Hand-over after the visit to a builder of automated guided vehicles.

They want one bolt-on unit that drives, steers and springs a single wheel, so that their new low platform trucks can move sideways and turn on the spot. We would make about 600 a year.

**Ratings and fit**
- 300 kg on the wheel, 750 W traction at 48 V, wheel 125 mm across and 60 mm wide.
- 205 mm from floor to mounting face, with nothing but cables above that face.
- The truck offers eight M8 screws and two 6 mm dowels on a 180 mm circle. Cables go up through a 100 mm opening in its middle. Drives and controller stay in the truck.
- Turning, the unit must stay inside a 400 mm circle. Mass at most 20 kg.

**Work**
- At least 35 m/min, and 700 N of pull at the floor in either direction, on dry concrete.
- Steering at least 100° each way from straight ahead; a quarter turn in 1.5 s, also with the loaded truck standing still.
- Floors are uneven by 4 mm up or down. Joints and door sills give short jolts of three times the load.
- On some trucks castors share the weight, so the builder must be able to set the wheel's load between 200 and 300 kg.
- Indoors, dusty, 5 to 35 °C, two shifts. Mostly level running, with full power for up to 15 minutes.
- If power is cut, wheel and steering must hold. A worn wheel should come out without taking the unit off the truck.

**Cost**
They will pay a price that leaves us about 1,500 dollars to make it. They won't fund large tools for one model.

**Our means**
We have saws, machining, gear cutting, welding, painting and assembly. Regular suppliers do castings, forgings, sheet work, mouldings, extrusions, springs, heat treatment, grinding, plating and electronics.

---

**Eighty millimetres above the wheel**

The wheel takes 125 of the 205 mm, so bearing, steering gear, springing and travel share what is left above and beside it. The loads are 300 kg, or 2,943 N, standing, and 8,830 N in a jolt. Rated pull follows from the motor. At 3000 rpm, 750 W is 2.39 N m, and the wheel needs about 100 rpm, so I want a reduction near 30.

I put the steering bearing right over the wheel. A bought bearing of 15 mm under a separate 20 mm gear would stack to 35 mm. If the toothed ring is itself the outer race, it is 27 mm high. So the fixed ring has 110 teeth of module 2 and carries a four-point race with 28 balls of 10 mm on 124.5 mm. The inner ring turns with a 12 mm aluminium plate, whose underside lies 165 mm above the floor. The inner ring's 50 mm bore takes all seven cables, in a plastic collar that ends 1 mm below the mounting face.

A 20-tooth pinion walks round the ring. With a 40:1 gearbox the total is 220:1, so a 100 W servo of 0.32 N m gives 70 N m, or about 60 after losses. Turning the loaded wheel on the spot takes roughly 0.6 × 2,943 × √(0.06²/8) = 37 N m. With drag in race and seals I allow 47 N m, still to be tested. Servo and gearbox in line would hang 51 + 19 + 93 = 163 mm below the plate, 2 mm off the floor. I therefore use a right-angle gearbox and lay the servo flat, along the edge of the plate. Its tail sweeps a radius of √(103² + 142²) = 175 mm.

**Keeping the wheel pressed down**

Vertical guides over the wheel would have 40 mm of height at best. The rated pull acts about 145 mm below their middle, so 1,072 × 145 / 40 presses them with 3.9 kN, and they would stick. Swinging arms don't have that trouble. Two arms, 66 mm apart inside, pivot 110 mm behind the axle and level with it. A swing of 2.6° each way gives 5 mm at the wheel.

Between arm and plate, over the axle, there are less than 30 mm, too few for a coil spring. I carry the arms forward past the wheel and stand a shock outside each nose. Its lever about the pivot is 212 mm against the wheel's 110, which also nearly halves the spring force.

The rated pull is 67 N m / 62.5 mm = 1,072 N. At a friction of 0.6 it needs 1,790 N on the wheel, or 2,400 N in the direction that unloads it. A spring of 4.5 mm wire, 34 mm outside, with five active coils has 81,500 × 4.5⁴ / (8 × 29.5³ × 5) = 32.5 N/mm. Squeezed from 93 to 78 mm it gives 488 N, and the pair puts 488 × 2 × 212 / 110 = 1,880 N on the wheel, enough one way only. A threaded collar adds 125 N at the wheel per turn of both, so 8.5 turns up carry the full 300 kg at 205 mm. At its shortest the spring sees 1,190 N and about 980 MPa. That is too much for a plain spring, so it is coiled long and preset; its fatigue life has still to be worked out.

Jolts must not go through the shocks. A polyurethane buffer on each arm, over the axle, meets the plate at 5 mm of lift. At 1,600 N/mm each, the two give about 1.7 mm under three times the load. Oil dampers would cost more and could leak. An O-ring on the piston damps by friction, which the cost aim favours.

**Thirty to one inside the hub**

A hub motor without gears would need 67 / 2.39 = 28 times the torque of a 76 × 28 mm stator, and there is no room for it. A motor beside the wheel with a belt or chain would widen the fork. I put two planetary stages inside the hub, sharing one internal gear of 76 teeth. With suns of 14 and 20 teeth the ratio is (1 + 76/14)(1 + 76/20) − 1 = 29.86. The second stage's planet pins stand in the fixed housing and the internal gear turns the hub.

At a peak of 214 N m the second stage passes 175 N m, or 175 / 0.038 / 3 = 1,535 N at each planet's mesh. On module 1 teeth 15 mm wide that calls for case-hardened 16MnCr5. Each pin takes twice that force, 8.1 mm out from its seat: 3,070 × 8.1 / 131 = 190 MPa in its 11 mm shank. The housings are 7075.

Two 80 × 100 × 10 ball bearings carry the hub. A jolt puts 4.4 kN on each, or 8,830 × 51.5 / 43 = 10.6 kN on one if it comes at the tread's edge, against a 15 kN rating. The frameless motor sits in one housing. A spring-applied 4 N m brake sits on the far end of its shaft, where the reduction multiplies it: 4 × 29.86 / 0.0625 = 1,910 N at the tread.

**Cut from stock**

At 600 a year, with no money for large tools, die castings are out. Arms, plate, bracket and beam are milled from 6061 plate and bar, so their outlines are flat profiles with generous corner radii. Round parts are turned from bar or tube. The races are induction hardened and ground. The balls enter through a radial hole in the inner ring, and the plug that shuts it is ground together with the race. Only the ball spacers and the tread are moulded, in small tools. The TPU tread goes straight onto the hub. Servo, gearbox, motor parts, brake, bearings and dry bushes are catalogue sizes, which also serves the cost.

**Getting it together, and the wheel out again**

Each arm is a saddle, open below. The wheel unit is built and closed on the bench, then lifted in from underneath and held by six M6 screws a side. Chamfers of 1.5 mm lead it in. To change a wheel, the fitter jacks up the truck, unplugs the brake under its cover, takes out twelve screws and lowers the unit, while the ring stays on the truck. The steering drive stands 1.5 mm in front of the motor's cover, so the two cables there come off only with the unit some 40 mm lower. The model doesn't give them that slack yet. The shocks come off by their clips.

The arms close on the pivot shaft and tie rod before the wheel unit and shocks go in. The steering drive follows, then the ring, and the cables are laid last. The cables are torsion types. The truck must clamp them so that the thick power cable has about 700 mm free to twist.

**What the brief gets**

- 300 kg at 205 mm: met with the collars 8.5 turns up. As first set, 300 kg sinks the unit 4.3 mm. The setting range at mid-travel is about 192 to 306 kg, so 200 kg is met; 300 kg has 2% in hand, less than springs vary, so their load at 69.5 mm needs a tolerance before release.
- Wheel 125 × 60, 750 W, 48 V, and the screw and dowel circle: met. Cables through the middle, nothing else above the face: met.
- Turning circle: met, 351 mm. Mass: met by estimate, 17.5 kg.
- Speed: met, 100.5 rpm or 39.5 m/min.
- Pull of 700 N: the pull acts 62.5 mm below the pivot, so in one direction it unloads the wheel by 0.57 of itself, or 0.61 in a 5 mm dip. There, at the 300 kg setting, 0.6 × 1,740 / 1.37 = 760 N remain, and 870 N in the brief's 4 mm dip: met if the tread grips at 0.6. Set to 200 kg, there are 880 N at mid-travel but only about 440 N in a 4 mm dip: missed there. To keep 700 N, the wheel needs 700 × 1.36 / 0.6 = 1,590 N in that dip. Before release for trucks set below about 260 kg, the springs must become three times softer, in larger shocks. At 200 kg that leaves 0.6 × 1,640 / 1.36 = 720 N in the dip, a narrow pass, so the tread's grip on dry concrete must be measured too. At the 300 kg setting each softer spring is squeezed by 763 / 10.8, or about 70 mm, where the present one gives 23.5. Its wire and diameter, its room beside the arm, some 24 mm of collar travel and a way to load it in assembly have to be worked out. The model still has the stiffer springs in the smaller shocks.
- Steering: ±120°, met. A quarter turn takes 1.1 s at 82°/s, which leaves 0.4 s for speeding up and slowing down; under load, to be tested.
- Uneven floor: met, 5 mm each way, once the collars are set to the load. Jolts: the buffers and bearings are sized for them; to be tested.
- Full power for 15 minutes: to be tested. I estimate 165 W of loss and 20 minutes from cold. A sensor in the winding lets the drive cut back. Dust, ambient range and two-shift life: race, hub and motor are sealed, but the steering teeth are open; to be tested.
- Power cut: both motors have brakes that close. The wheel's holds 1,910 N against a rated pull of 1,072 N: met. The steering brake's torque isn't given; it must be had from the maker and checked at 220:1. Wheel out with the unit in place: open until the motor's cables get their slack.
- Cost: not costed; parts and hours must be priced against the 1,500 dollars. Stock material, catalogue drives and friction damping serve it.

Three weak spots stay open. The housings beside the wheel clear the floor by only 7.5 mm, so the builder must tell us how high his sills are. At the 300 kg setting a 5 mm hump puts about 4,200 N on the wheel if castors hold the truck level; the softer springs would make it 3,400 N. And friction damping will change as the O-rings wear, so their life has to be tested.

design.py (build123d, millimetres) builds the pieces and their assembly, and ends with product, the parts list, where each made piece names the folder of its shop programs. Its other words: bodies: what moves as one, the first standing still; joins: how the copies of a body hold; joints: a tree, each at 0 in the pose drawn; stops: copies that meet at the end of a range; loops: pins that close a linkage; couples: gears, screws, belts and cables; springs: their two ends; cables: drawn only; order: each copy with the way it comes from, and how far; show: about six seconds of the product at work; stands: false if it is held, hung or bolted down; mounted: what a wall, door or bench holds; part_of: the larger machine; carries: the load of its use; yearly: how many are made in a year; spec: the ratings, loads, sizes and flows of such a product; drives: what moves each axis. Part 1 of 4:

FILE: design.py
"""Sprung steer-and-drive wheel module for guided vehicles: 300 kg, 750 W, wheel 125 x 60, 205 high."""

import math
from functools import cache

from build123d import *

# x runs along the arms toward the shocks, y along the axle away from the steering gear.
# A section is a list of (diameter, z); a third number breaks that corner: a chamfer, or a radius if negative.

# ---------------------------------------------------------------- main sizes
HEIGHT = 205  # floor to the mounting face
WHEEL_D, WHEEL_W = 125, 60
AXLE_Z = WHEEL_D / 2
PIVOT_X = -110  # the arms' pivot, level with the axle
SWING = 2.6  # degrees each way: 5 mm at the wheel
STEER_RANGE = 120  # degrees each way
STEERED = 10.5
LEAD = 0.5  # lead-in chamfer
PITCH = {2.5: 0.45, 3: 0.5, 4: 0.7, 5: 0.8, 6: 1, 8: 1.25}  # ISO metric coarse
CLEAR = {2.5: 2.7, 3: 3.4, 4: 4.5, 6: 6.6, 8: 9}  # clearance holes
SUNK_HEAD = 2.24  # ISO 10642 head, in diameters
SUNK_BY = 0.1  # countersunk heads lie this far under the face
DOWEL = 6
DOWEL_L = 16
TIGHT = 0.02  # a bore that grips a bought pin, cup or ring is so much under its size


def ring_of(radius, angles):
    return [(radius * math.cos(math.radians(a)), radius * math.sin(math.radians(a))) for a in angles]


# ---------------------------------------------------------------- slewing ring (z = 0 in the plane of the balls)
RACE_Z = 189
RACE_D, BALL_D, BALLS = 124.5, 10, 28  # four-point race
RACE_ARC, RACE_PLAY = 5.2, 0.01  # gothic arch
RACE_OFF = (RACE_ARC - BALL_D / 2 - RACE_PLAY) * math.sqrt(0.5)  # the arcs' centres, for contact at 45 degrees
STEER_M, RING_TEETH, PINION_TEETH, STEER_BACKLASH = 2, 110, 20, 0.1
RING_OD = STEER_M * (RING_TEETH + 2)
RING_TOP = HEIGHT - RACE_Z
TEETH_TOP, TEETH_LOW, RING_LOW = 12, -8, -11
RING_BORE = 125
RING_SECTION = [(RING_BORE, RING_LOW, 1), (160, RING_LOW, LEAD), (160, TEETH_LOW, -1), (RING_OD, TEETH_LOW), (RING_OD, TEETH_TOP), (198, TEETH_TOP, -1),
                (198, RING_TOP, LEAD), (140, RING_TOP, 0.3), (140, RING_TOP - 1.5), (RING_BORE, 10.5)]
RING_TURN = -22.5 - STEERED  # the dowel holes' line
MOUNT_R, MOUNT_DEEP, MOUNT_DOWEL_DEEP = 90, 14, 10  # vehicle face: 8 x M8 and 2 x 6 H7 on PCD 180
MOUNT_HOLES = ring_of(MOUNT_R, [22.5 + 45 * k for k in range(8)])
MOUNT_DOWELS = ring_of(MOUNT_R, (0, 180))
INNER_D, INNER_TOP, INNER_LOW, INNER_BORE = 124, 11, -12, 50
INNER_PILOT, INNER_PILOT_L = 60, 3
INNER_SECTION = [(INNER_BORE, INNER_LOW - INNER_PILOT_L, 0.2), (INNER_PILOT - 0.04, INNER_LOW - INNER_PILOT_L, LEAD), (INNER_PILOT - 0.04, INNER_LOW, -0.5),
                 (INNER_D, INNER_LOW, LEAD), (INNER_D, INNER_TOP, LEAD), (INNER_BORE, INNER_TOP, LEAD)]
RACE_SEAL_Z, RACE_SEAL_GROOVE, CORD_GROOVE_W = 8, 121.7, 2.65  # 2 mm cord, squeezed by a sixth
INNER_SCREWS = ring_of(45, range(0, 360, 45))
INNER_CBORE, INNER_CBORE_DEEP = 15, 9.5
FILL_ANGLE, FILL_D, FILL_PIN_R, FILL_PIN, FILL_PIN_L = 202.5, 11, 44, 5, 20
FILL_FROM, FILL_TO = 26, 60.5  # the plug's hardened end closes the race, and is ground with it
FILL_GROOVE, FILL_THREAD = (8.5, 36, 38), 6  # for its O-ring: diameter, from, to; an M4 thread to pull it by
FILL_SECTION = [(0, FILL_FROM), (FILL_D - 0.02, FILL_FROM, LEAD), (FILL_D - 0.02, FILL_TO, 0.3), (0, FILL_TO)]
GREASE_ANGLES, GREASE_R, GREASE_WAY, GREASE_DEEP = (-22.5, 112.5), 54, 3, 7.5  # in above the wheel's front, out at a screw
GREASE_HOLES = ring_of(GREASE_R, GREASE_ANGLES)
SPACER_D, SPACER_L, SPACER_HOLE, SPACER_RIM, SPACER_PLAY = 9, 4.4, 1.5, 3.8, 0.03
ROW_PLAY = 0.35  # degrees on each side of the last ball, so that it passes its spacers' rims
BALL_PITCH = (360 - 2 * ROW_PLAY) / BALLS
BALL_STEP = RACE_D * math.sin(math.radians(BALL_PITCH / 2))
COLLAR_SHANK, COLLAR_BARB, COLLAR_LOW, COLLAR_FINGER = INNER_BORE - 0.2, INNER_BORE + 1.4, -31, 1.6  # it snaps under the ring, and is freed from below
COLLAR_CATCH = INNER_LOW - INNER_PILOT_L - INNER_TOP - 0.2
COLLAR_SLOTS, COLLAR_SLOT_W, COLLAR_SLOT_L = 6, 6, 23
COLLAR_SECTION = [(COLLAR_SHANK - 2 * COLLAR_FINGER, COLLAR_LOW, -0.6), (INNER_BORE - 1, COLLAR_LOW), (COLLAR_BARB, COLLAR_CATCH - 0.8), (COLLAR_BARB, COLLAR_CATCH),
                  (COLLAR_SHANK, COLLAR_CATCH), (COLLAR_SHANK, 0), (68, 0), (68, 4, -2.5), (40, 4, -3), (40, -3, -3), (COLLAR_SHANK - 2 * COLLAR_FINGER, -7)]
LIMIT_R, STOP_PIN, STOP_ANGLE, TRIP, OVERRUN = 92, 8, 90, 1, 8  # so many degrees past the range a switch trips and the pin meets the striker
STRIKER_W, STRIKER_T, STRIKER_NOTCH = 14, 3, 2  # the pin seats in a notch at each end
STOP_HALF = math.degrees(math.asin(STOP_PIN / 2 / LIMIT_R))
STRIKER_HALF = 180 - STEER_RANGE - OVERRUN - STOP_HALF
STRIKER_TURN = STOP_ANGLE - 180 - STEERED - RING_TURN  # its middle, on the ring
STRIKER_ANGLES, STRIKER_DEEP = (-35, -12, 12, 35), 8.5  # screws, between the mounting holes
STRIKER_SCREWS = ring_of(LIMIT_R, [STRIKER_TURN + a for a in STRIKER_ANGLES])
SWITCHES = ring_of(LIMIT_R, [STOP_ANGLE + s * (OVERRUN - TRIP + STOP_HALF) for s in (-1, 1)])
SWITCH_L = 26  # set by its thread and nut to 1 mm under the striker

# ---------------------------------------------------------------- carrier plate and steering drive
PLATE_Z = RACE_Z + INNER_LOW  # its top
PLATE_D, PLATE_T = 222, 12
UNDER = PLATE_Z - PLATE_T
CENTRES = STEER_M * (RING_TEETH + PINION_TEETH) / 2
PINION_X = 45
PINION_Y = -math.sqrt(CENTRES**2 - PINION_X**2)
LOBE, LOBE_R, LOBE_BLEND = 52, 9, 9
PINION_OD, PINION_W, PINION_BORE, PINION_KEY, PINION_KEY_TO = STEER_M * (PINION_TEETH + 2), 20, 13, 5, 9
PINION_Z, PINION_SET_Z = PLATE_Z + 1.5, 6  # set screw
PINION_KEYWAY = -36
PINION_SECTION = [(PINION_BORE, 0, 0.3), (PINION_OD, 0), (PINION_OD, PINION_W), (PINION_BORE, PINION_W, 0.3)]
BOX, BOX_PILOT, BOX_PCD = 42, 35, 49  # 42 frame gearbox face: pilot 35, 4 x M3 on 49
BOX_FLANGE, BOX_STAGE, BOX_RATIO = 11, 20, 40
BOX_SCREWS = ring_of(BOX_PCD / 2, range(45, 360, 90))
SERVO_DROP = 84  # the servo's axis under the plate
BOX_INPUT, BOX_INPUT_L = 55, 19  # the servo's face from the pinion's axis; length of the input flange
SERVO, SERVO_L, SERVO_PILOT, SERVO_PCD, SERVO_SHAFT, SERVO_FLANGE = 40, 93, 30, 46, 8, 5  # 40 frame servo face
SERVO_SCREWS = ring_of(SERVO_PCD / 2, (45, 225))
COUPLING_D, COUPLING_OFF, COUPLING_AT, COUPLING_PLUG = 24, 7.5, 9.5, 8  # its clamp collar; the screw, above the axis and from the servo's face
SERVO_TIE_AT = 38  # from its face
RIM_TIE_ANGLE, RIM_TIE_R, RIM_TIE_HOLE = -121, 101, 5  # the steering cables hang in a tie at the rim
NIPPLE_HOLE = 16
ANCHOR_ANGLES, ANCHOR_R, ANCHOR_SCREW_R, ANCHOR_W, ANCHOR_T = (230, 50), 46, 55, 10, 4  # the cables are tied to the plate on both sides of its bore
ANCHOR_SCREWS = ring_of(ANCHOR_SCREW_R, ANCHOR_ANGLES)

# ---------------------------------------------------------------- arms, pivot and shocks
ARM_IN, ARM_T = 33, 25  # inner face from the wheel's middle; thickness
ARM_OUT = ARM_IN + ARM_T
SADDLE_R, BOSS_R, ARM_BLEND = 74, 24, 20
NOSE_X, NOSE_LOW, NOSE_TOP, NOSE_SLOPE, NOSE_R = 119.5, -37, -18, 17, 5
HOUSING_D, EAR_R, EAR_T, EAR_LOW, SEAT_PLAY = 110, 68.5, 10, -6, 0.05
EAR_SCREWS, EAR_HOLE = ring_of(62.6, range(0, 181, 36)), 6.4
FORK_LEAD = 1.5  # on the ears' rims and the saddles' edges: they lead the wheel unit in between the arms
ROD_X, ROD_Y = 109.5, -30.5  # the tie rod, from the axle
RELIEF_DEEP, RELIEF_HALF, RELIEF_UP = 10, 22, 14.5  # room for the shock's collar
PIVOT_D, PIVOT_END, PIVOT_CAP_D, PIVOT_CAP_T, PIVOT_THREAD = 20, 16, 30, 5, 17
PIVOT_HALF = ARM_OUT - PIVOT_CAP_T - 0.5
PIVOT_SECTION = [(0, -PIVOT_HALF), (PIVOT_END - 0.02, -PIVOT_HALF, LEAD), (PIVOT_END - 0.02, -ARM_IN), (PIVOT_D - 0.04, -ARM_IN, 0.3), (PIVOT_D - 0.04, ARM_IN, 0.3),
                 (PIVOT_END - 0.02, ARM_IN), (PIVOT_END - 0.02, PIVOT_HALF, LEAD), (0, PIVOT_HALF)]
PIVOT_CAP_SUNK = SUNK_HEAD * 6 + 2 * SUNK_BY
PIVOT_CAP_SECTION = [(CLEAR[6], 0), (PIVOT_CAP_D - 0.2, 0, LEAD), (PIVOT_CAP_D - 0.2, PIVOT_CAP_T, 0.3), (PIVOT_CAP_SUNK, PIVOT_CAP_T),
                     (CLEAR[6], PIVOT_CAP_T - (PIVOT_CAP_SUNK - CLEAR[6]) / 2)]
BRACKET_R, BRACKET_BORE, BRACKET_FROM, BRACKET_TO, BRACKET_CHEEK = 18, 23, 12, 66, 16
BRACKET_TOP, BRACKET_MOUTH = UNDER - AXLE_Z, 1.5  # room for the bush's bend
BRACKET_W = 2 * (ARM_IN - 1.6)  # one block from arm to arm, less the bushes' flanges and their play
BRACKET_SCREWS, BRACKET_DOWEL, BRACKET_Y, BRACKET_THREAD = (22, 56), 39, 23, 16  # from the pivot, and from the middle
BRACKET_WALL, BRACKET_POCKET, BRACKET_POCKET_R, BRACKET_POCKET_SPAN = 6, 24, 8.5, (20, 78)  # a pocket in each side: its depth, corners, and heights above the pivot
BUFFER_D, BUFFER_H, BUFFER_PLATE, BUFFER_STUD, BUFFER_THREAD = 25, 15, 2, 8, 9.5  # bump stops, 1600 N/mm each, for jolts above the rated load
PAD_W, PAD_SLOPE, PAD_R = 28, 20, 3  # each stands on a pad on its arm's crown
PAD = Pos(PIVOT_X, 0) * Rot(0, 0, -SWING) * Pos(-PIVOT_X, BRACKET_TOP - BUFFER_H)  # level, with its buffer at the plate, when the wheel is fully up
SHOCK_L, SHOCK_LEAN, SHOCK_Y, EYE_W, PIN_D, EYE_BORE = 125, 9, 67, 14, 8, 10
TOP_X = ROD_X - SHOCK_L * math.sin(math.radians(SHOCK_LEAN))
TOP_Z = AXLE_Z + ROD_Y + SHOCK_L * math.cos(math.radians(SHOCK_LEAN))
PIN_END, CLIP_GROOVE, CLIP_OD, CLIP_T = 78, 6, 12, 0.7  # DIN 6799 clip, size 6
CLIP_SLOT = 0.8
CLIP_Y = SHOCK_Y + EYE_W / 2 + 0.1
TIE_ROD_D, PIN_PRESS, PIN_RUN = 10, PIN_D + TIGHT, PIN_D - 0.04
TIE_ROD_HALF = [(TIE_ROD_D, ARM_IN), (PIN_PRESS, ARM_IN), (PIN_PRESS, ARM_OUT - 2), (PIN_RUN, ARM_OUT - 1), (PIN_RUN, PIN_END, LEAD), (0, PIN_END)]
TIE_ROD_SECTION = [(d, -z, *c) for d, z, *c in TIE_ROD_HALF[::-1]] + TIE_ROD_HALF
PIN_IN, PIN_COLLAR = 18, SHOCK_Y - EYE_W / 2 - ARM_OUT - 0.1
SHOCK_PIN_SECTION = [(0, -PIN_IN), (PIN_PRESS, -PIN_IN, LEAD), (PIN_PRESS, 0), (12, 0), (12, PIN_COLLAR), (PIN_RUN, PIN_COLLAR), (PIN_RUN, PIN_END - ARM_OUT, LEAD), (0, PIN_END - ARM_OUT)]
BEAM_X, BEAM_W, BEAM_T, BEAM_R = 81, 34, 19, 4
BEAM_SCREWS, BEAM_DOWELS = [(-4, -34), (-4, 34)], [(-4, -16), (-4, 16)]


def shock_length(swing):
    """Between the eyes, with the wheel end of the arms raised by swing degrees."""
    a, x, z = math.radians(swing), ROD_X - PIVOT_X, ROD_Y
    return math.hypot(PIVOT_X + x * math.cos(a) - z * math.sin(a) - TOP_X, AXLE_Z + x * math.sin(a) + z * math.cos(a) - TOP_Z)


BUMP, DROOP = SHOCK_L - shock_length(SWING), shock_length(-SWING) - SHOCK_L
BODY_LOW, BODY_NECK, BODY_SHANK, BODY_TOP = -7.5, 16, 20, 48  # z = 0 at the lower eye
BODY_THREAD, BODY_THREAD_TO, BODY_D, FINE = 24, 34, 22.5, 1  # M24 x 1 for the collar
BODY_FLOOR, BODY_BORE, CAP_THREAD, CAP_THREAD_L = BODY_NECK + 2, 16.9, 18, 21  # M18 x 1 for the cap
CYLINDER, PISTON_L, STROKE = 14, 6, 15.5  # the piston runs in the cap's sleeve, and stays clear of the floor until the buffers have given 3 mm
PISTON_TOP = BODY_FLOOR + STROKE + PISTON_L
REBOUND_BORE, REBOUND_T = 10.5, 1.5  # a polyurethane washer under the cap's step catches the piston
BODY_RELIEF = (18.2, BODY_TOP - CAP_THREAD_L - 2.5, BODY_TOP - CAP_THREAD_L - 0.5)  # diameter, from, to
BODY_SECTION = [(0, BODY_LOW), (BODY_SHANK, BODY_LOW, -3), (BODY_SHANK, BODY_NECK), (BODY_THREAD, BODY_NECK, 0.7), (BODY_THREAD, BODY_THREAD_TO - 0.75), (BODY_D, BODY_THREAD_TO),
                (BODY_D, BODY_TOP, 0.3), (CAP_THREAD, BODY_TOP, 0.3), (CAP_THREAD, BODY_RELIEF[1]), (BODY_BORE, BODY_RELIEF[1]), (BODY_BORE, BODY_FLOOR), (0, BODY_FLOOR)]
SHOCK_ROD_D, CAP_D, CAP_FLATS, CAP_H, CAP_BOSS = 10, 23, 21, 8, 11
CAP_SLEEVE, CAP_LOW, CAP_STEP = 16.6, BODY_FLOOR + 0.5 - BODY_TOP, PISTON_TOP + DROOP + REBOUND_T - BODY_TOP
GUIDE_D, GUIDE_L = 12, 8  # the rod's bush
CAP_RELIEF = (CAP_SLEEVE, -2, 0)  # diameter, from, to
CAP_SECTION = [(CYLINDER, CAP_LOW, 0.6), (CAP_SLEEVE, CAP_LOW, 0.2), (CAP_SLEEVE, -CAP_THREAD_L), (CAP_THREAD, 0.7 - CAP_THREAD_L), (CAP_THREAD, 0), (CAP_D, 0), (CAP_D, CAP_H, 1),
               (17, CAP_H), (17, CAP_BOSS, -1), (GUIDE_D, CAP_BOSS, 0.3), (GUIDE_D, CAP_STEP), (CYLINDER, CAP_STEP)]
ADJUSTER_Z, ADJUSTER_D, ADJUSTER_T, NOTCHES, NOTCH_D, NOTCH_R = 18, 36, 6, 14, 5, 19
LOCK_ANGLE = 180 + 180 / NOTCHES  # a brass-tipped set screw between two notches locks the collar
ADJUSTER_SECTION = [(BODY_THREAD, 0, 0.3), (ADJUSTER_D, 0, 0.3), (ADJUSTER_D, ADJUSTER_T, 0.3), (BODY_THREAD, ADJUSTER_T, 0.3)]
SPRING_OD, SPRING_WIRE = 34, 4.5
SPRING_COILS, SPRING_FREE = 5, 93  # each presses with 50 kg as fitted
SPRING_SET = 50  # coiled long and preset to this length, shorter than at any setting of the collar, it keeps its free length
SEAT_Z, SEAT_D, SEAT_T, SEAT_PILOT, SEAT_DISH_D, SEAT_DISH = 102, 35, 3, 2, 23, 1
SEAT_PILOT_D = SPRING_OD - 2 * SPRING_WIRE - 0.6  # it centres the spring
SEAT_SECTION = [(6.2, -SEAT_PILOT), (SEAT_PILOT_D, -SEAT_PILOT, LEAD), (SEAT_PILOT_D, 0), (SEAT_D, 0, 0.3), (SEAT_D, 2, -1), (26, SEAT_T), (SEAT_DISH_D, SEAT_T), (SEAT_DISH_D, SEAT_T - SEAT_DISH),
                (6.2, SEAT_T - SEAT_DISH)]
EYE_BASE = SEAT_Z + SEAT_T - SEAT_DISH
EYE_R, EYE_NECK, EYE_FOOT, EYE_THREAD, EYE_LOCK = 8, 13, 17, 9.5, 4.5  # a set screw so far above its foot locks the rod
ROD_SHOULDER, ROD_TIP = SEAT_Z - SEAT_PILOT, EYE_BASE + 8
ROD_RELIEF = (4.6, ROD_SHOULDER, ROD_SHOULDER + 2)
PISTON_GROOVE = (10.7, PISTON_TOP - (PISTON_L + CORD_GROOVE_W) / 2, PISTON_TOP - (PISTON_L - CORD_GROOVE_W) / 2)  # its ring damps by friction
ROD_KEY, ROD_KEY_DEEP, ROD_PILOT, ROD_PILOT_DEEP = 5, 4, 5.1, 7.5  # a hexagon socket in the piston holds the rod while its eye is tightened
BLEED, BLEED_Z = 1.2, PISTON_TOP + 0.9  # vents the room under the piston through that socket; a shock holds grease and air, no oil
SHOCK_ROD_SECTION = [(0, PISTON_TOP - PISTON_L), (CYLINDER - 0.1, PISTON_TOP - PISTON_L, LEAD), (CYLINDER - 0.1, PISTON_TOP, 0.3), (SHOCK_ROD_D - 0.05, PISTON_TOP),
                     (SHOCK_ROD_D - 0.05, ROD_SHOULDER, 0.3), (6, ROD_SHOULDER), (6, ROD_TIP, 0.7), (0, ROD_TIP)]
SPRING_L = SEAT_Z - ADJUSTER_Z - ADJUSTER_T

# ---------------------------------------------------------------- wheel unit (z along the axle, 0 in the wheel's middle, + toward the motor)
HUB_D, HUB_HALF, HUB_LAND, HUB_RIB = 109, 32, 92, 88
BEARING_D, BEARING_OD, BEARING_W, BEARING_Z = 80, 100, 10, 16.5  # 61816
SEAL_D, SEAL_W = 85, 5
SHIM_T, WHEEL_PLAY = 0.3, 0.2  # shims of 0.1 to 0.5 are picked to leave the wheel this end play in its fork
SLEEVE_Z = BEARING_Z + BEARING_W + WHEEL_PLAY / 2  # a hardened sleeve beside each bearing is the seal's track
SLEEVE_W = ARM_IN - SHIM_T - SLEEVE_Z
SLEEVE_SECTION = [(BEARING_D + 0.02, 0, 0.3), (SEAL_D, 0, 1), (SEAL_D, SLEEVE_W, 0.3), (BEARING_D + 0.02, SLEEVE_W, 0.3)]
GEAR_LOW, GEAR_TOP = -15, 16  # the internal gear
HUB_SEAT = BEARING_OD - 1.5 * TIGHT
HUB_SECTION = [(HUB_D, -HUB_HALF, LEAD), (HUB_D, HUB_HALF, LEAD), (HUB_SEAT, HUB_HALF, 1), (HUB_SEAT, BEARING_Z), (HUB_LAND, BEARING_Z, LEAD), (HUB_LAND, GEAR_LOW),
               (HUB_RIB, GEAR_LOW), (HUB_RIB, -BEARING_Z), (HUB_SEAT, -BEARING_Z), (HUB_SEAT, -HUB_HALF, 1)]
HUB_GROOVES = [(HUB_D - 2, z - 2, z + 2) for z in (-8, 8)]  # with a knurl they key the tread: diameter, from, to
TREAD_SECTION = [(HUB_D, -WHEEL_W / 2), (WHEEL_D - 0.6, -WHEEL_W / 2, -1.5), (WHEEL_D, 0), (WHEEL_D - 0.6, WHEEL_W / 2, -1.5), (HUB_D, WHEEL_W / 2)]
HUB_KEY, HUB_KEY_H, HUB_KEY_L, HUB_KEY_IN, HUB_KEY_TO = 8, 7, 25, 4, 49.3  # DIN 6885, two
MODULE, SHIFT, BACKLASH = 1, 0.3, 0.06  # suns shifted out, planets and internal gear in
INTERNAL_TEETH, SUN_1, SUN_2 = 76, 14, 20
PLANET_1, PLANET_2 = (INTERNAL_TEETH - SUN_1) // 2, (INTERNAL_TEETH - SUN_2) // 2
ORBIT_1, ORBIT_2 = MODULE * (SUN_1 + PLANET_1) / 2, MODULE * (SUN_2 + PLANET_2) / 2
PLANET_ANGLES = (90, 210, 330)
WHEEL_RATIO = (1 + INTERNAL_TEETH / SUN_1) * (1 + INTERNAL_TEETH / SUN_2) - 1  # 29.86
INTERNAL_BORE, TOOTH_LEAD = 73.8, 0.6  # the teeth's ends are chamfered, so that they find each other's gaps
INTERNAL_SECTION = [(INTERNAL_BORE, GEAR_LOW, TOOTH_LEAD), (HUB_LAND + 0.06, GEAR_LOW, LEAD), (HUB_LAND + 0.06, GEAR_TOP, LEAD), (INTERNAL_BORE, GEAR_TOP, TOOTH_LEAD)]
WASHER_T, END_PLAY, FLOAT, PIN_HEAD_T = 0.5, 0.2, 0.3, 1.5  # end play of a planet and of the first stage
POST_Z, CARRIER_Z, CARRIER_T, CARRIER_D = -15.5, 2.5, 5, 60  # the faces that the planet pins stand on
STAGES = {1: dict(teeth=PLANET_1, orbit=ORBIT_1, wide=8, bore=12, needles=8, pin=8, shank=7, tight=0.03, deep=4.8, head=14, washer=14, z=CARRIER_Z + CARRIER_T),
          2: dict(teeth=PLANET_2, orbit=ORBIT_2, wide=15, bore=18, needles=12, pin=12, shank=11, tight=0.044, deep=18, head=20, washer=22, z=POST_Z)}  # HK0808 and HK1212
PIN_SWELL = 0.01  # the second pins sit H7/u6, to stay tight in the warm brake housing; they swell it, so its two bearing seats are cut so much freer
SUN_BUSH_WALL = 1  # the second sun runs on the shaft in two flanged bushes, which also take its end thrust
SUN_2_LOW, SUN_2_TOP, SUN_2_BORE, SPLINE_D = POST_Z + SUN_BUSH_WALL, 6.3, 12, 20.6  # the shortened teeth are the carrier's spline
SUN_2_OD, SUN_1_OD = MODULE * (SUN_2 + 2 + 2 * SHIFT), MODULE * (SUN_1 + 2 + 2 * SHIFT)
SUN_2_SECTION = [(SUN_2_BORE, SUN_2_LOW, SUN_BUSH_WALL), (SUN_2_OD, SUN_2_LOW, TOOTH_LEAD), (SUN_2_OD, CARRIER_Z), (SPLINE_D + 0.03, CARRIER_Z), (SPLINE_D + 0.03, SUN_2_TOP, 0.3),
                 (SUN_2_BORE, SUN_2_TOP, SUN_BUSH_WALL)]
SPLINE_BORE = 18.8
CARRIER_SECTION = [(SPLINE_BORE, 0), (CARRIER_D, 0, LEAD), (CARRIER_D, CARRIER_T, LEAD), (SPLINE_BORE, CARRIER_T)]
STATOR_D, STATOR_BORE, STATOR_Z, STACK, WINDING, ROTOR_BORE, AIR_GAP = 76, 56, 40.5, 28, 4, 44, 0.6
FRONT_Z, REAR_Z, TAIL_Z = 26, 74.5, -36  # lower faces of the shaft's 6003 and 6001, and the brake's seat
TAIL_W, TAIL_FLOAT = 8, 0.6  # the 6000 is tight on the shaft between two circlips, and floats in its housing so far each way
TAIL_LOW, TAIL_TOP = TAIL_Z + TAIL_FLOAT, TAIL_Z + TAIL_FLOAT + TAIL_W
TAIL_RUN, TAIL_FIT = 9.99, 10.01  # the shaft under seal, bushes and brake, and under that bearing
CIRCLIP_GROOVE, CIRCLIP_SLOT, CIRCLIP_T = 9.6, 1.1, 1  # DIN 471, size 10
TAIL_GROOVES = [(CIRCLIP_GROOVE, z, z + CIRCLIP_SLOT) for z in (TAIL_TOP, TAIL_LOW - CIRCLIP_SLOT)]
SUN_1_LOW, SUN_1_TOP, SHAFT_LOW, SHAFT_TOP, ROTOR_SEAT, ROTOR_Z = SUN_2_TOP + SUN_BUSH_WALL + FLOAT, 16.2, -57, 82, 15, 37
MAGNET_D, MAGNET_T, MAGNET_Z = 6, 2.5, 83.3  # magnetised across its diameter
HOLDER_D, HOLDER_TOP, HOLDER_STEM, HOLDER_IN = 9, 84.5, 6, 6  # a brass holder keeps the magnet off the steel shaft, which would short its poles
HOLDER_SECTION = [(0, SHAFT_TOP - HOLDER_IN + LEAD), (HOLDER_STEM - 0.05, SHAFT_TOP - HOLDER_IN + LEAD, LEAD), (HOLDER_STEM - 0.05, SHAFT_TOP), (HOLDER_D, SHAFT_TOP), (HOLDER_D, HOLDER_TOP, 0.3),
                  (MAGNET_D + 0.1, HOLDER_TOP, 0.2), (MAGNET_D + 0.1, MAGNET_Z), (0, MAGNET_Z)]
SHAFT_SECTION = [(0, SHAFT_LOW), (TAIL_RUN, SHAFT_LOW, 0.8), (TAIL_RUN, SUN_1_LOW), (SUN_1_OD, SUN_1_LOW, TOOTH_LEAD), (SUN_1_OD, SUN_1_TOP), (12, SUN_1_TOP), (12, FRONT_Z), (17.01, FRONT_Z, LEAD),
                 (17.01, FRONT_Z + 10), (20, FRONT_Z + 10), (20, ROTOR_Z), (ROTOR_SEAT + 0.03, ROTOR_Z), (ROTOR_SEAT + 0.03, REAR_Z, 0.3), (12.01, REAR_Z), (12.01, SHAFT_TOP, LEAD),
                 (HOLDER_STEM, SHAFT_TOP, LEAD), (HOLDER_STEM, SHAFT_TOP - HOLDER_IN), (0, SHAFT_TOP - HOLDER_IN)]
ROTOR_KEY, BRAKE_KEY = dict(wide=5, long=20, deep=3, z=54, d=ROTOR_SEAT), dict(wide=3, long=10, deep=1.8, z=-50, d=10)  # DIN 6885
ROTOR_KEY_TO = 9.8
ROTOR_HUB_SECTION = [(ROTOR_SEAT, ROTOR_Z, LEAD), (48, ROTOR_Z, 0.3), (48, STATOR_Z - 2), (ROTOR_BORE - 0.04, STATOR_Z - 2), (ROTOR_BORE - 0.04, STATOR_Z + STACK + 2, LEAD),
                     (ROTOR_SEAT, STATOR_Z + STACK + 2, LEAD)]
SPIGOT_Z, GEAR_ROOM_Z = 17, 19  # the gears' room is packed with grease for life
SPIGOT_D = BEARING_D - 0.02  # the wheel bearings' inner rings stand still, and slide on
HOUSING_OUTSIDE = [(2 * EAR_R, ARM_IN, 0.3), (2 * EAR_R, ARM_IN + EAR_T, FORK_LEAD), (HOUSING_D, ARM_IN + EAR_T), (HOUSING_D, ARM_OUT, LEAD)]
BELL_D, BELL_STEP, BELL_END_D, BELL_END, BELL_IN = 91, 70, 88, 80, 2
BELL_BOSS, BOARD_Z, BELL_BORE, BELL_SEAT = 40, 88, 22, REAR_Z + 9.4  # the seat takes the 6001 and its wave spring
BELL_SCREWS, BELL_THREAD = ring_of(41, range(45, 360, 90)), 8
MOTOR_HOUSING_SECTION = [(66, SPIGOT_Z), (SPIGOT_D, SPIGOT_Z, LEAD), (SPIGOT_D, ARM_IN), *HOUSING_OUTSIDE,
                         (BELL_D, ARM_OUT, 0.3), (BELL_D, ARM_OUT - BELL_IN), (STATOR_D + 0.05, ARM_OUT - BELL_IN, LEAD), (STATOR_D + 0.05, STATOR_Z),
                         (STATOR_D - 2, STATOR_Z), (STATOR_D - 2, FRONT_Z + 10), (35 - TIGHT, FRONT_Z + 10, LEAD), (35 - TIGHT, FRONT_Z), (30, FRONT_Z), (30, GEAR_ROOM_Z), (66, GEAR_ROOM_Z)]
COVER_D, COVER_BORE, COVER_Z, COVER_TOP, COVER_PILOT = 76, 62, 97, 99.5, 1  # a ring holds the glands, so that the flat terminal cover lifts off with no cable on it
COVER_SCREWS = ring_of(34, (30, 150, 270))
BELL_SECTION = [(STATOR_D + 0.5, ARM_OUT - BELL_IN, LEAD), (BELL_D - 0.1, ARM_OUT - BELL_IN, LEAD), (BELL_D - 0.1, BELL_STEP, LEAD), (BELL_END_D, BELL_STEP), (BELL_END_D, BELL_END, 0.3),
                (COVER_BORE - 0.1, BELL_END), (COVER_BORE - 0.1, BELL_END + 1.5, 0.3), (BELL_BOSS, BELL_END + 1.5), (BELL_BOSS, BOARD_Z, 0.3), (BELL_BORE, BOARD_Z),
                (BELL_BORE, BELL_SEAT), (28, BELL_SEAT), (28, REAR_Z, LEAD), (STATOR_D + 0.5, REAR_Z)]
LEAD_HOLE, LEAD_ANGLE, LEAD_R = 10, 295, 25.5  # for the leads of the phases and of the winding's sensor
LEAD_HOLE_AT = ring_of(LEAD_R, [LEAD_ANGLE])[0]
GLAND_RING_SECTION = [(COVER_BORE, BELL_END, 0.3), (COVER_D, BELL_END, 0.3), (COVER_D, COVER_Z, 0.3), (COVER_BORE, COVER_Z, 0.3)]
COVER_SECTION = [(0, COVER_Z - COVER_PILOT), (COVER_BORE - 0.1, COVER_Z - COVER_PILOT, 0.3), (COVER_BORE - 0.1, COVER_Z), (COVER_D, COVER_Z, 0.3), (COVER_D, COVER_TOP, 0.3), (0, COVER_TOP)]
GLAND_D, GLAND_PITCH, GLAND_IN, GLAND_H, GLAND_FLATS, GLAND_SPOT = 12, 1.5, 6.5, 17, 15, 19  # M12 x 1.5 cable gland on a spot face
GLAND_Z, GLAND_R, POWER_ANGLE, ENCODER_ANGLE = 88.5, 36.7, 110, 70  # on the gland ring
BOARD_D, BOARD_T, BOARD_HOLE_R, BOARD_THREAD = 42, 1.6, 17, 5
SOCKET_Y, SOCKET_PITCH, SENSOR_SOCKET = 13, 1.25, (12, -8)  # the board's two sockets
BOARD_TURN = -70  # its socket faces past the gland, which leaves the cores a loop to plug it by
BOARD_FLAT, BOSS_FLAT_Z = 15, 85  # the phases' plug and socket lie between a flat on board and boss and the gland ring
PHASE_R, PHASE_PITCH, PHASE_D, PHASE_L, PHASE_PIN = 22.2, 6, 6.6, 14, 4  # three contacts in a trefoil
PHASE_WAYS = ring_of(PHASE_PITCH / math.sqrt(3), (60, 180, 300))
BOARD_HOLES, BOARD_SCREWS = ring_of(BOARD_HOLE_R, (0, 180)), ring_of(BOARD_HOLE_R, (BOARD_TURN, BOARD_TURN + 180))
BRAKE_D, BRAKE_L, BRAKE_ROOM, BRAKE_THREAD = 87, 42.3, 92, 9
BRAKE_SCREWS = ring_of(36, (30, 150, 270))  # brake face: 3 x M4 on 72
TAIL_SEAT = -TAIL_TOP - TAIL_FLOAT
TAIL_SEAL_OD, TAIL_SEAL_W, TAIL_SEAL_Z = 22, 7, 18.5  # it keeps the gears' grease from the brake
LID_D, LID_LOW, LID_TOP, LID_WALL = 104, ARM_OUT - 1.5, 91, 4.5  # brake cover, with room behind the brake for its plug and a loop of cable
LID_GLAND = (0, 30)  # in the cover's end
SMALL_PITCH, SMALL_PLUG_L = 3, 14  # signal and brake plugs
LID_SCREWS, LID_THREAD = ring_of(49, range(45, 360, 90)), 7.5
LID_SECTION = [(BRAKE_ROOM, LID_LOW, 0.3), (LID_D, LID_LOW, 0.3), (LID_D, LID_TOP, 0.3), (0, LID_TOP), (0, LID_TOP - LID_WALL), (BRAKE_ROOM, LID_TOP - LID_WALL)]
BRAKE_HOUSING_SECTION = [(13, -POST_Z), (68, -POST_Z), (68, SPIGOT_Z), (SPIGOT_D - PIN_SWELL, SPIGOT_Z, LEAD), (SPIGOT_D - PIN_SWELL, ARM_IN), *HOUSING_OUTSIDE,
                         (LID_D + 0.15, ARM_OUT, 0.3), (LID_D + 0.15, LID_LOW), (BRAKE_ROOM, LID_LOW, 0.3), (BRAKE_ROOM, -TAIL_Z),
                         (26 + PIN_SWELL, -TAIL_Z, LEAD), (26 + PIN_SWELL, TAIL_SEAT), (TAIL_SEAL_OD, TAIL_SEAT, LEAD), (TAIL_SEAL_OD, TAIL_SEAL_Z), (13, TAIL_SEAL_Z)]  # z runs outward

UP = (Align.CENTER, Align.CENTER, Align.MIN)
DOWN = (Align.CENTER, Align.CENTER, Align.MAX)


# ---------------------------------------------------------------- sketches and cutters that several pieces use
def outline(points):
    """A closed sketch through (x, y) corners; a third number is a chamfer there, or a radius if negative."""
    with BuildSketch() as sketch:
        with BuildLine():
            Polyline(*[p[:2] for p in points], close=True)
        make_face()
        for x, y, size in (p for p in points if len(p) > 2):
            corner = sketch.vertices().sort_by_distance((x, y, 0))[0]
            chamfer(corner, size) if size > 0 else fillet(corner, -size)
    return sketch.sketch


def half(section):
    """Half the section of a round piece, with the radius along x."""
    return outline([(d / 2, *rest) for d, *rest in section])


def upright(section):
    """The half section stood up beside the z axis, ready to revolve."""
    return Plane.XZ * (half(section) if isinstance(section, list) else section)


def turned(section):
    with BuildPart() as piece:
        revolve(upright(section), Axis.Z)
    return piece.part


def sleeve(bore, outside, long, low=0):
    return turned([(bore, low), (outside, low), (outside, low + long), (bore, low + long)])


def point_of(d):
    """Height of a 118 degree drill point."""
    return d / 2 / math.tan(math.radians(59))


def core_of(d, pitch=None):
    """Tap drill."""
    return round(d - (pitch or PITCH[d]) + 0.001, 2 if d < 3 else 1)


def drilled_for(d, deep):
    """Depth of the tap drill under a blind thread."""
    return deep + 2 * PITCH[d]


@cache
def hole(d, deep, mouth=0.0, point=False):
    """A hole down from z = 0, with a 90 degree mouth of that width a side."""
    top = [(d + 2 * mouth, 0), (d, -mouth)] if mouth else [(d, 0)]
    return turned([(0, 0), *top, (d, -deep), (0, -deep - point * point_of(d))])


@cache
def tapped(d, deep, mouth=0.3):
    """A blind thread down from z = 0, with its tap drill's hole under it."""
    core, drilled = core_of(d), drilled_for(d, deep)
    return turned([(0, 0), (d + 2 * mouth, 0), (d, -mouth), (d, -deep), (core, -deep), (core, -drilled), (0, -drilled - point_of(core))])


def sunk_mouth(d):
    return (SUNK_HEAD * d + 2 * SUNK_BY - CLEAR[d]) / 2


def cut(cutter, spots, z=0, below=False):
    """The cutter at each spot, going in from a top face or from below."""
    return [Location((x, y, z), (180 * below, 0, 0)) * cutter for x, y in spots]


def radial(angle, r, z=0):
    """A place whose z axis points outward at that angle."""
    return Rot(0, 0, angle) * Location((r, 0, z), (0, 90, 0))


def flank(module, teeth, shift, thin, tip, root, steps=2):
    """(radius, half angle) up one involute flank; thin comes off the tooth's thickness."""
    a = math.radians(20)
    base = module * teeth / 2 * math.cos(a)
    at_base = (math.pi / 2 + 2 * shift * math.tan(a) - thin / module) / teeth + math.tan(a) - a
    start = max(base, root / 2)
    radii = [start + (tip / 2 - start) * k / steps for k in range(steps + 1)]
    return [(r, math.degrees(at_base - math.tan(p := math.acos(min(base / r, 1))) + p)) for r in radii]


def gear_outline(module, teeth, shift, thin, tip):
    """Involute teeth of 20 degrees, the first on +x; each flank is an arc through three points of the involute."""
    root = module * (teeth - 2.5 + 2 * shift)
    (r0, a0), (r1, a1), (r2, a2) = flank(module, teeth, shift, thin, tip, root + 0.5 * module)
    foot = min(a0 + math.degrees(0.2 * module / r0), 165 / teeth)  # the root's blend
    at = lambda r, a: ring_of(r, [a])[0]
    edges = []
    for k in range(teeth):
        t, step = k * 360 / teeth, 360 / teeth
        edges += [Edge.make_line(at(root / 2, t - foot), at(r0, t - a0)), Edge.make_three_point_arc(at(r0, t - a0), at(r1, t - a1), at(r2, t - a2)),
                  Edge.make_three_point_arc(at(r2, t - a2), at(r2, t), at(r2, t + a2)), Edge.make_three_point_arc(at(r2, t + a2), at(r1, t + a1), at(r0, t + a0)),
                  Edge.make_line(at(r0, t + a0), at(root / 2, t + foot)), Edge.make_line(at(root / 2, t + foot), at(root / 2, t + step - foot))]
    return Face(Wire(edges))


def broach_outline(teeth, shift, thin, tip, root, crowned=False):
    """Corners of the broach for internal teeth: the teeth that will run in them, the first on +x."""
    side = flank(MODULE, teeth, shift, thin, tip, root)
    side = [(root / 2, side[0][1])] * (side[0][0] > root / 2) + side
    return [ring_of(r, [k * 360 / teeth + a])[0] for k in range(teeth) for r, a in [(r, -a) for r, a in side] + [(tip / 2, 0)] * crowned + side[::-1]]


INTERNAL_OUTLINE = broach_outline(INTERNAL_TEETH, -SHIFT, -BACKLASH, MODULE * (INTERNAL_TEETH + 2.5 - 2 * SHIFT), INTERNAL_BORE)
SPLINE_OUTLINE = broach_outline(SUN_2, SHIFT, BACKLASH - 0.02, SPLINE_D, SPLINE_BORE, crowned=True)


def groove(d, low, high, outside=RING_OD):
    return sleeve(d, outside, high - low, low)


# ---------------------------------------------------------------- slewing ring
def race_arch(side):
    """The section of the gothic-arch race; side is 1 on the outer ring and -1 on the inner."""
    with BuildSketch() as arch:
        with Locations((RACE_D / 2 - side * RACE_OFF, RACE_OFF)):
            Circle(RACE_ARC)
        with Locations((RACE_D / 2 - side * RACE_OFF, -RACE_OFF)):
            Circle(RACE_ARC, mode=Mode.INTERSECT)
    return arch.sketch


def race_section(section, side):
    with BuildSketch() as ring:
        add(half(section))
        add(race_arch(side), mode=Mode.SUBTRACT)
    return ring.sketch


def make_gear_ring():
    with BuildPart() as ring:
        revolve(upright(race_section(RING_SECTION, 1)), Axis.Z)
        add(cut(tapped(8, MOUNT_DEEP, LEAD), MOUNT_HOLES, RING_TOP), mode=Mode.SUBTRACT)
        add(cut(hole(DOWEL, MOUNT_DOWEL_DEEP, 0.3, True), MOUNT_DOWELS, RING_TOP), mode=Mode.SUBTRACT)
        add(cut(tapped(4, STRIKER_DEEP), STRIKER_SCREWS, TEETH_LOW, below=True), mode=Mode.SUBTRACT)
        extrude(gear_outline(STEER_M, RING_TEETH, 0, STEER_BACKLASH, RING_OD), RING_TOP + 1, both=True, mode=Mode.INTERSECT)
    return ring.part


def make_inner_ring():
    with BuildPart() as ring:
        revolve(upright(race_section(INNER_SECTION, -1)), Axis.Z)
        add([groove(RACE_SEAL_GROOVE, z - CORD_GROOVE_W / 2, z + CORD_GROOVE_W / 2) for z in (-RACE_SEAL_Z, RACE_SEAL_Z)], mode=Mode.SUBTRACT)
        with Locations(*[(x, y, INNER_TOP) for x, y in INNER_SCREWS]):
            CounterBoreHole(CLEAR[8] / 2, INNER_CBORE / 2, INNER_CBORE_DEEP)
        add(radial(FILL_ANGLE, INNER_D / 2) * hole(FILL_D, INNER_D / 2), mode=Mode.SUBTRACT)  # the balls go in here
        add(cut(hole(FILL_PIN - TIGHT, INNER_TOP - INNER_LOW, 0.3), ring_of(FILL_PIN_R, [FILL_ANGLE]), INNER_TOP), mode=Mode.SUBTRACT)  # through, to drive the pin out
        for cutter in (tapped(6, GREASE_DEEP), hole(core_of(6), GREASE_WAY / 2 - INNER_LOW, 0, True)):
            add(cut(cutter, GREASE_HOLES, INNER_LOW, below=True), mode=Mode.SUBTRACT)
        add([radial(a, INNER_D / 2) * hole(GREASE_WAY, INNER_D / 2 - GREASE_R, 0, True) for a in GREASE_ANGLES], mode=Mode.SUBTRACT)
    return ring.part


def make_filling_plug():
    """The ring's axis is its x axis."""
    with BuildPart() as plug:
        revolve(upright(FILL_SECTION), Axis.Z)
        revolve(Plane((0, 0, 0), x_dir=(0, 0, 1), z_dir=(0, 1, 0)) * race_arch(-1), Axis.X, mode=Mode.SUBTRACT)
        add([groove(*FILL_GROOVE), *cut(tapped(4, FILL_THREAD), [(0, 0)], FILL_FROM, below=True)], mode=Mode.SUBTRACT)
        with Locations((0, 0, FILL_PIN_R)):
            Cylinder(FILL_PIN / 2, 2 * FILL_D, rotation=(0, 90, 0), mode=Mode.SUBTRACT)
    return plug.part


def make_ball_spacer():
    with BuildPart() as spacer:
        face = [(SPACER_HOLE + 0.1, SPACER_L / 2), (SPACER_RIM, SPACER_L / 2), (SPACER_D - 0.1, SPACER_L / 2 - 0.4)]
        revolve(upright([(SPACER_HOLE, 0), *face, (SPACER_D, 0), *[(d, -z) for d, z in face[::-1]]]), Axis.Z)
        with Locations((0, 0, BALL_STEP / 2), (0, 0, -BALL_STEP / 2)):
            Sphere(BALL_D / 2 + SPACER_PLAY, mode=Mode.SUBTRACT)
    return spacer.part


def make_cable_collar():
    with BuildPart() as collar:
        revolve(upright(COLLAR_SECTION), Axis.Z)
        with Locations((0, 0, COLLAR_LOW)):
            with PolarLocations(INNER_BORE / 2, COLLAR_SLOTS):
                Box(INNER_BORE / 4, COLLAR_SLOT_W, COLLAR_SLOT_L, align=UP, mode=Mode.SUBTRACT)
    return collar.part

def striker_outline():
    end = STRIKER_HALF + math.degrees(STRIKER_NOTCH / LIMIT_R)
    with BuildSketch() as arc:
        Circle(LIMIT_R + STRIKER_W / 2)
        Circle(LIMIT_R - STRIKER_W / 2, mode=Mode.SUBTRACT)
        Polygon((0, 0), *ring_of(RING_OD, (-end, 0, end)), align=None, mode=Mode.INTERSECT)
        fillet(arc.vertices(), 1.5)
        with Locations(*ring_of(LIMIT_R, (-STRIKER_HALF - STOP_HALF, STRIKER_HALF + STOP_HALF))):
            Circle(STOP_PIN / 2, mode=Mode.SUBTRACT)
    return arc.sketch


def make_striker():
    with BuildPart() as striker:
        extrude(striker_outline(), STRIKER_T)
        add(cut(hole(CLEAR[4], STRIKER_T, sunk_mouth(4)), ring_of(LIMIT_R, STRIKER_ANGLES), STRIKER_T), mode=Mode.SUBTRACT)
    return striker.part


# ---------------------------------------------------------------- carrier
PLATE_SUNK = [(PIVOT_X + x, s * BRACKET_Y) for s in (-1, 1) for x in BRACKET_SCREWS] + [(BEAM_X + x, y) for x, y in BEAM_SCREWS]
PLATE_DOWELS = [(PIVOT_X + BRACKET_DOWEL, s * BRACKET_Y) for s in (-1, 1)] + [(BEAM_X + x, y) for x, y in BEAM_DOWELS]
PLATE_BOX_SCREWS = [(PINION_X + x, PINION_Y + y) for x, y in BOX_SCREWS]
PLATE_HOLES = [(INNER_PILOT, LEAD, [(0, 0)]), (BOX_PILOT, LEAD, [(PINION_X, PINION_Y)]), (NIPPLE_HOLE, 0, GREASE_HOLES),
               (RIM_TIE_HOLE, 0.3, ring_of(RIM_TIE_R, [RIM_TIE_ANGLE])), (DOWEL - TIGHT, 0.3, PLATE_DOWELS), (STOP_PIN - TIGHT, 0.3, ring_of(LIMIT_R, [STOP_ANGLE])),
               (CLEAR[8], sunk_mouth(8), PLATE_SUNK), (8, 0.3, INNER_SCREWS), (8, 0.3, SWITCHES), (4, 0.3, ANCHOR_SCREWS), (3, 0.2, PLATE_BOX_SCREWS)]  # diameter, mouth, places


def plate_outline():
    with BuildSketch() as plate:
        Circle(PLATE_D / 2)
        with Locations((PINION_X, PINION_Y - LOBE / 2)):
            Rectangle(LOBE, -PINION_Y, align=(Align.CENTER, Align.MIN))
        corners = plate.vertices().filter_by_position(Axis.Y, -PLATE_D, -1).sort_by(Axis.Y)
        fillet(corners[:2], LOBE_R)
        fillet([plate.vertices().sort_by_distance(v)[0] for v in corners[2:]], LOBE_BLEND)
    return plate.sketch


def make_carrier_plate():
    with BuildPart() as plate:
        extrude(plate_outline(), -PLATE_T)
        chamfer(plate.edges().group_by(Axis.Z)[-1], LEAD)
        for d, mouth, spots in PLATE_HOLES:
            add(cut(hole(d, PLATE_T, mouth), spots), mode=Mode.SUBTRACT)
    return plate.part


PINION_SET_ANGLE = 180 - 180 / PINION_TEETH  # in a tooth gap, across from the key


def make_pinion():
    with BuildPart() as pinion:
        revolve(upright(PINION_SECTION), Axis.Z)
        extrude(gear_outline(STEER_M, PINION_TEETH, 0, STEER_BACKLASH, PINION_OD), PINION_W, mode=Mode.INTERSECT)
        Box(PINION_KEY_TO, PINION_KEY, PINION_W, align=(Align.MIN, Align.CENTER, Align.MIN), mode=Mode.SUBTRACT)
        add(radial(PINION_SET_ANGLE, PINION_OD / 2, PINION_SET_Z) * hole(4, PINION_OD / 2), mode=Mode.SUBTRACT)
    return pinion.part


def beam_outline():
    with BuildSketch() as beam:
        RectangleRounded(BEAM_W, 2 * ARM_OUT, BEAM_R)
    return beam.sketch


def make_shock_beam():
    with BuildPart() as beam:
        extrude(beam_outline(), -BEAM_T)
        add(cut(hole(8, BEAM_T, 0.3), BEAM_SCREWS), mode=Mode.SUBTRACT)
        add(cut(hole(DOWEL, DOWEL_L / 2, 0.3, True), BEAM_DOWELS), mode=Mode.SUBTRACT)
        for side in (-1, 1):
            add(Location((TOP_X - BEAM_X, side * ARM_OUT, TOP_Z - UNDER), (-90 * side, 0, 0)) * hole(PIN_D, PIN_IN + 2, LEAD, True), mode=Mode.SUBTRACT)
    return beam.part


def make_shock_pin():
    with BuildPart() as pin:
        revolve(upright(SHOCK_PIN_SECTION), Axis.Z)
        add(groove(CLIP_GROOVE, CLIP_Y - ARM_OUT, CLIP_Y - ARM_OUT + CLIP_SLOT), mode=Mode.SUBTRACT)
    return pin.part


def bracket_outline():
    def touch(x, y, side):  # where a line from that corner meets the boss
        return ring_of(BRACKET_R, [math.degrees(math.atan2(y, x) + side * math.acos(BRACKET_R / math.hypot(x, y)))])[0]

    knee = BRACKET_TOP - BRACKET_CHEEK
    with BuildSketch() as bracket:
        with BuildLine():
            Polyline(touch(BRACKET_FROM, knee, 1), (BRACKET_FROM, knee), (BRACKET_FROM, BRACKET_TOP), (BRACKET_TO, BRACKET_TOP), (BRACKET_TO, knee), touch(BRACKET_TO, knee, -1))
            ThreePointArc(touch(BRACKET_TO, knee, -1), (0, -BRACKET_R), touch(BRACKET_FROM, knee, 1))
        make_face()
        fillet(bracket.vertices().filter_by_position(Axis.Y, knee - 1, knee + 1), 20)
    return bracket.sketch


def bracket_pocket():
    low, high = BRACKET_POCKET_SPAN
    with BuildSketch() as pocket:
        add(bracket_outline())
        offset(amount=-BRACKET_WALL)
        with Locations((0, low)):
            Rectangle(2 * BRACKET_TO, high - low, align=(Align.CENTER, Align.MIN), mode=Mode.INTERSECT)
        fillet(pocket.vertices(), BRACKET_POCKET_R)
    return pocket.sketch


def on_bracket(*steps):
    """Places on the bracket's top, so far from the pivot, on both sides."""
    return [Location((x, BRACKET_TOP, side * BRACKET_Y), (-90, 0, 0)) for side in (-1, 1) for x in steps]


def make_pivot_bracket():
    with BuildPart() as bracket:
        extrude(bracket_outline(), BRACKET_W / 2, both=True)
        for side in (-1, 1):
            add(cut(hole(BRACKET_BORE, BRACKET_W, BRACKET_MOUTH), [(0, 0)], side * BRACKET_W / 2, side < 0), mode=Mode.SUBTRACT)
            extrude(Plane.XY.offset(side * BRACKET_W / 2) * bracket_pocket(), BRACKET_POCKET, dir=(0, 0, -side), mode=Mode.SUBTRACT)
        add([place * tapped(8, BRACKET_THREAD) for place in on_bracket(*BRACKET_SCREWS)], mode=Mode.SUBTRACT)
        add([place * hole(DOWEL, DOWEL_L / 2, 0.3, True) for place in on_bracket(BRACKET_DOWEL)], mode=Mode.SUBTRACT)
    return bracket.part


# ---------------------------------------------------------------- arms
def slot_outline(radius, low=-2 * SADDLE_R):
    """The saddle's opening: round above the axle, open below."""
    with BuildSketch() as slot:
        Circle(radius)
        Rectangle(2 * radius, -low, align=(Align.CENTER, Align.MAX))
    return slot.sketch


def arm_outline():
    with BuildSketch() as arm:
        Circle(SADDLE_R)
        with Locations((0, -BOSS_R)):
            Rectangle(2 * SADDLE_R, SADDLE_R, align=(Align.CENTER, Align.MAX), mode=Mode.SUBTRACT)
        Polygon((0, NOSE_LOW), (NOSE_X, NOSE_LOW), (NOSE_X, NOSE_TOP), (0, NOSE_TOP + NOSE_X * math.tan(math.radians(NOSE_SLOPE))), align=None)
        with Locations((PIVOT_X / 2, 0)):
            SlotCenterToCenter(-PIVOT_X, 2 * BOSS_R)
        with Locations(PAD):
            Trapezoid(PAD_W + 2 * PAD_SLOPE, PAD_SLOPE, 45, align=(Align.CENTER, Align.MAX))
        add(slot_outline(HOUSING_D / 2 + SEAT_PLAY), mode=Mode.SUBTRACT)
        near = lambda x, y: arm.vertices().sort_by_distance((x, y, 0))[0]
        fillet([near(side * PAD_W, SADDLE_R) for side in (-1, 1)], ARM_BLEND)
        fillet(arm.vertices().sort_by(Axis.Y)[-2:], PAD_R)
        fillet([near(-SADDLE_R, BOSS_R), near(SADDLE_R, NOSE_TOP / 4)], ARM_BLEND)
        fillet(near(NOSE_X, NOSE_TOP), NOSE_R)
        fillet([near(NOSE_X, NOSE_LOW), near(HOUSING_D / 2, NOSE_LOW), near(-HOUSING_D / 2, -BOSS_R)], 2)
    return arm.sketch


def relief_outline():
    """A step in the nose's outer face, square to the shock, that its collar stands in."""
    with BuildSketch() as relief:
        with Locations(Location((ROD_X, ROD_Y), SHOCK_LEAN)):
            with Locations((0, RELIEF_UP)):
                RectangleRounded(2 * RELIEF_HALF, 2 * RELIEF_HALF, 4, align=(Align.CENTER, Align.MIN))
    return relief.sketch


def on_pad(z):
    """A buffer's place on an arm."""
    return PAD * Location((0, 0, z), (-90, 0, 0))


@cache
def make_near_arm():
    with BuildPart() as arm:
        extrude(arm_outline(), ARM_T)
        extrude(slot_outline(EAR_R + 0.2), EAR_T, mode=Mode.SUBTRACT)  # the housing's half flange lies here
        extrude(Plane.XY.offset(EAR_T) * slot_outline(HOUSING_D / 2 + SEAT_PLAY + FORK_LEAD), FORK_LEAD, taper=45, mode=Mode.SUBTRACT)
        add(on_pad(ARM_T / 2) * tapped(6, BUFFER_THREAD), mode=Mode.SUBTRACT)
        extrude(Plane.XY.offset(ARM_T) * relief_outline(), -RELIEF_DEEP, mode=Mode.SUBTRACT)
        add(cut(hole(EAR_HOLE, ARM_T), EAR_SCREWS, ARM_T), mode=Mode.SUBTRACT)
        add(cut(hole(PIVOT_END, ARM_T, LEAD), [(PIVOT_X, 0)], below=True), mode=Mode.SUBTRACT)
        add(cut(hole(PIVOT_CAP_D, PIVOT_CAP_T, 0.3), [(PIVOT_X, 0)], ARM_T), mode=Mode.SUBTRACT)
        add(cut(hole(PIN_D, ARM_T, LEAD), [(ROD_X, ROD_Y)], below=True), mode=Mode.SUBTRACT)
    return arm.part


def make_far_arm():
    with BuildPart() as arm:
        add(make_near_arm())
        mirror(about=Plane.XY, mode=Mode.REPLACE)
    return arm.part


def make_pivot_shaft():
    with BuildPart() as shaft:
        revolve(upright(PIVOT_SECTION), Axis.Z)
        for side in (-1, 1):
            add(cut(tapped(6, PIVOT_THREAD), [(0, 0)], side * PIVOT_HALF, side < 0), mode=Mode.SUBTRACT)
    return shaft.part


def make_pivot_cap():
    with BuildPart() as cap:
        revolve(upright(PIVOT_CAP_SECTION), Axis.Z)
    return cap.part


def make_tie_rod():
    with BuildPart() as rod:
        revolve(upright(TIE_ROD_SECTION), Axis.Z)
        add([groove(CLIP_GROOVE, z, z + CLIP_SLOT) for z in (CLIP_Y, -CLIP_Y - CLIP_SLOT)], mode=Mode.SUBTRACT)
    return rod.part


# ---------------------------------------------------------------- shocks (z along the shock, y along its pins)
def make_shock_body():
    with BuildPart() as body:
        revolve(upright(BODY_SECTION), Axis.Z)
        add(groove(0, *BODY_RELIEF[1:], BODY_RELIEF[0]), mode=Mode.SUBTRACT)
        with Locations(*[(0, side * (EYE_W + BODY_SHANK) / 2, BODY_NECK) for side in (-1, 1)]):
            Box(BODY_THREAD, BODY_SHANK, BODY_NECK - BODY_LOW, align=DOWN, mode=Mode.SUBTRACT)  # the eye's flats
        for side in (-1, 1):
            add(Location((0, side * EYE_W / 2, 0), (-90 * side, 0, 0)) * hole(EYE_BORE, EYE_W, 0.3), mode=Mode.SUBTRACT)
    return body.part


def cap_hexagon():
    with BuildSketch() as flats:
        RegularPolygon(CAP_FLATS / 2, 6, major_radius=False)
    return flats.sketch


def make_shock_cap():
    with BuildPart() as cap:
        revolve(upright(CAP_SECTION), Axis.Z)
        add(groove(*CAP_RELIEF), mode=Mode.SUBTRACT)
        extrude(cap_hexagon(), -CAP_LOW, both=True, mode=Mode.INTERSECT)
    return cap.part


def make_shock_rod():
    with BuildPart() as rod:
        revolve(upright(SHOCK_ROD_SECTION), Axis.Z)
        add([groove(*ROD_RELIEF), groove(*PISTON_GROOVE)], mode=Mode.SUBTRACT)
        for cutter in (hole(ROD_PILOT, ROD_PILOT_DEEP, LEAD, True), key_socket(ROD_KEY, ROD_KEY_DEEP)):
            add(cut(cutter, [(0, 0)], PISTON_TOP - PISTON_L, below=True), mode=Mode.SUBTRACT)
        add(radial(0, SHOCK_ROD_D / 2, BLEED_Z) * hole(BLEED, SHOCK_ROD_D / 2), mode=Mode.SUBTRACT)
    return rod.part


def make_preload_collar():
    with BuildPart() as collar:
        revolve(upright(ADJUSTER_SECTION), Axis.Z)
        with PolarLocations(NOTCH_R, NOTCHES):
            Cylinder(NOTCH_D / 2, ADJUSTER_T, align=UP, mode=Mode.SUBTRACT)
        add(radial(LOCK_ANGLE, ADJUSTER_D / 2, ADJUSTER_T / 2) * hole(3, ADJUSTER_D / 2), mode=Mode.SUBTRACT)
    return collar.part
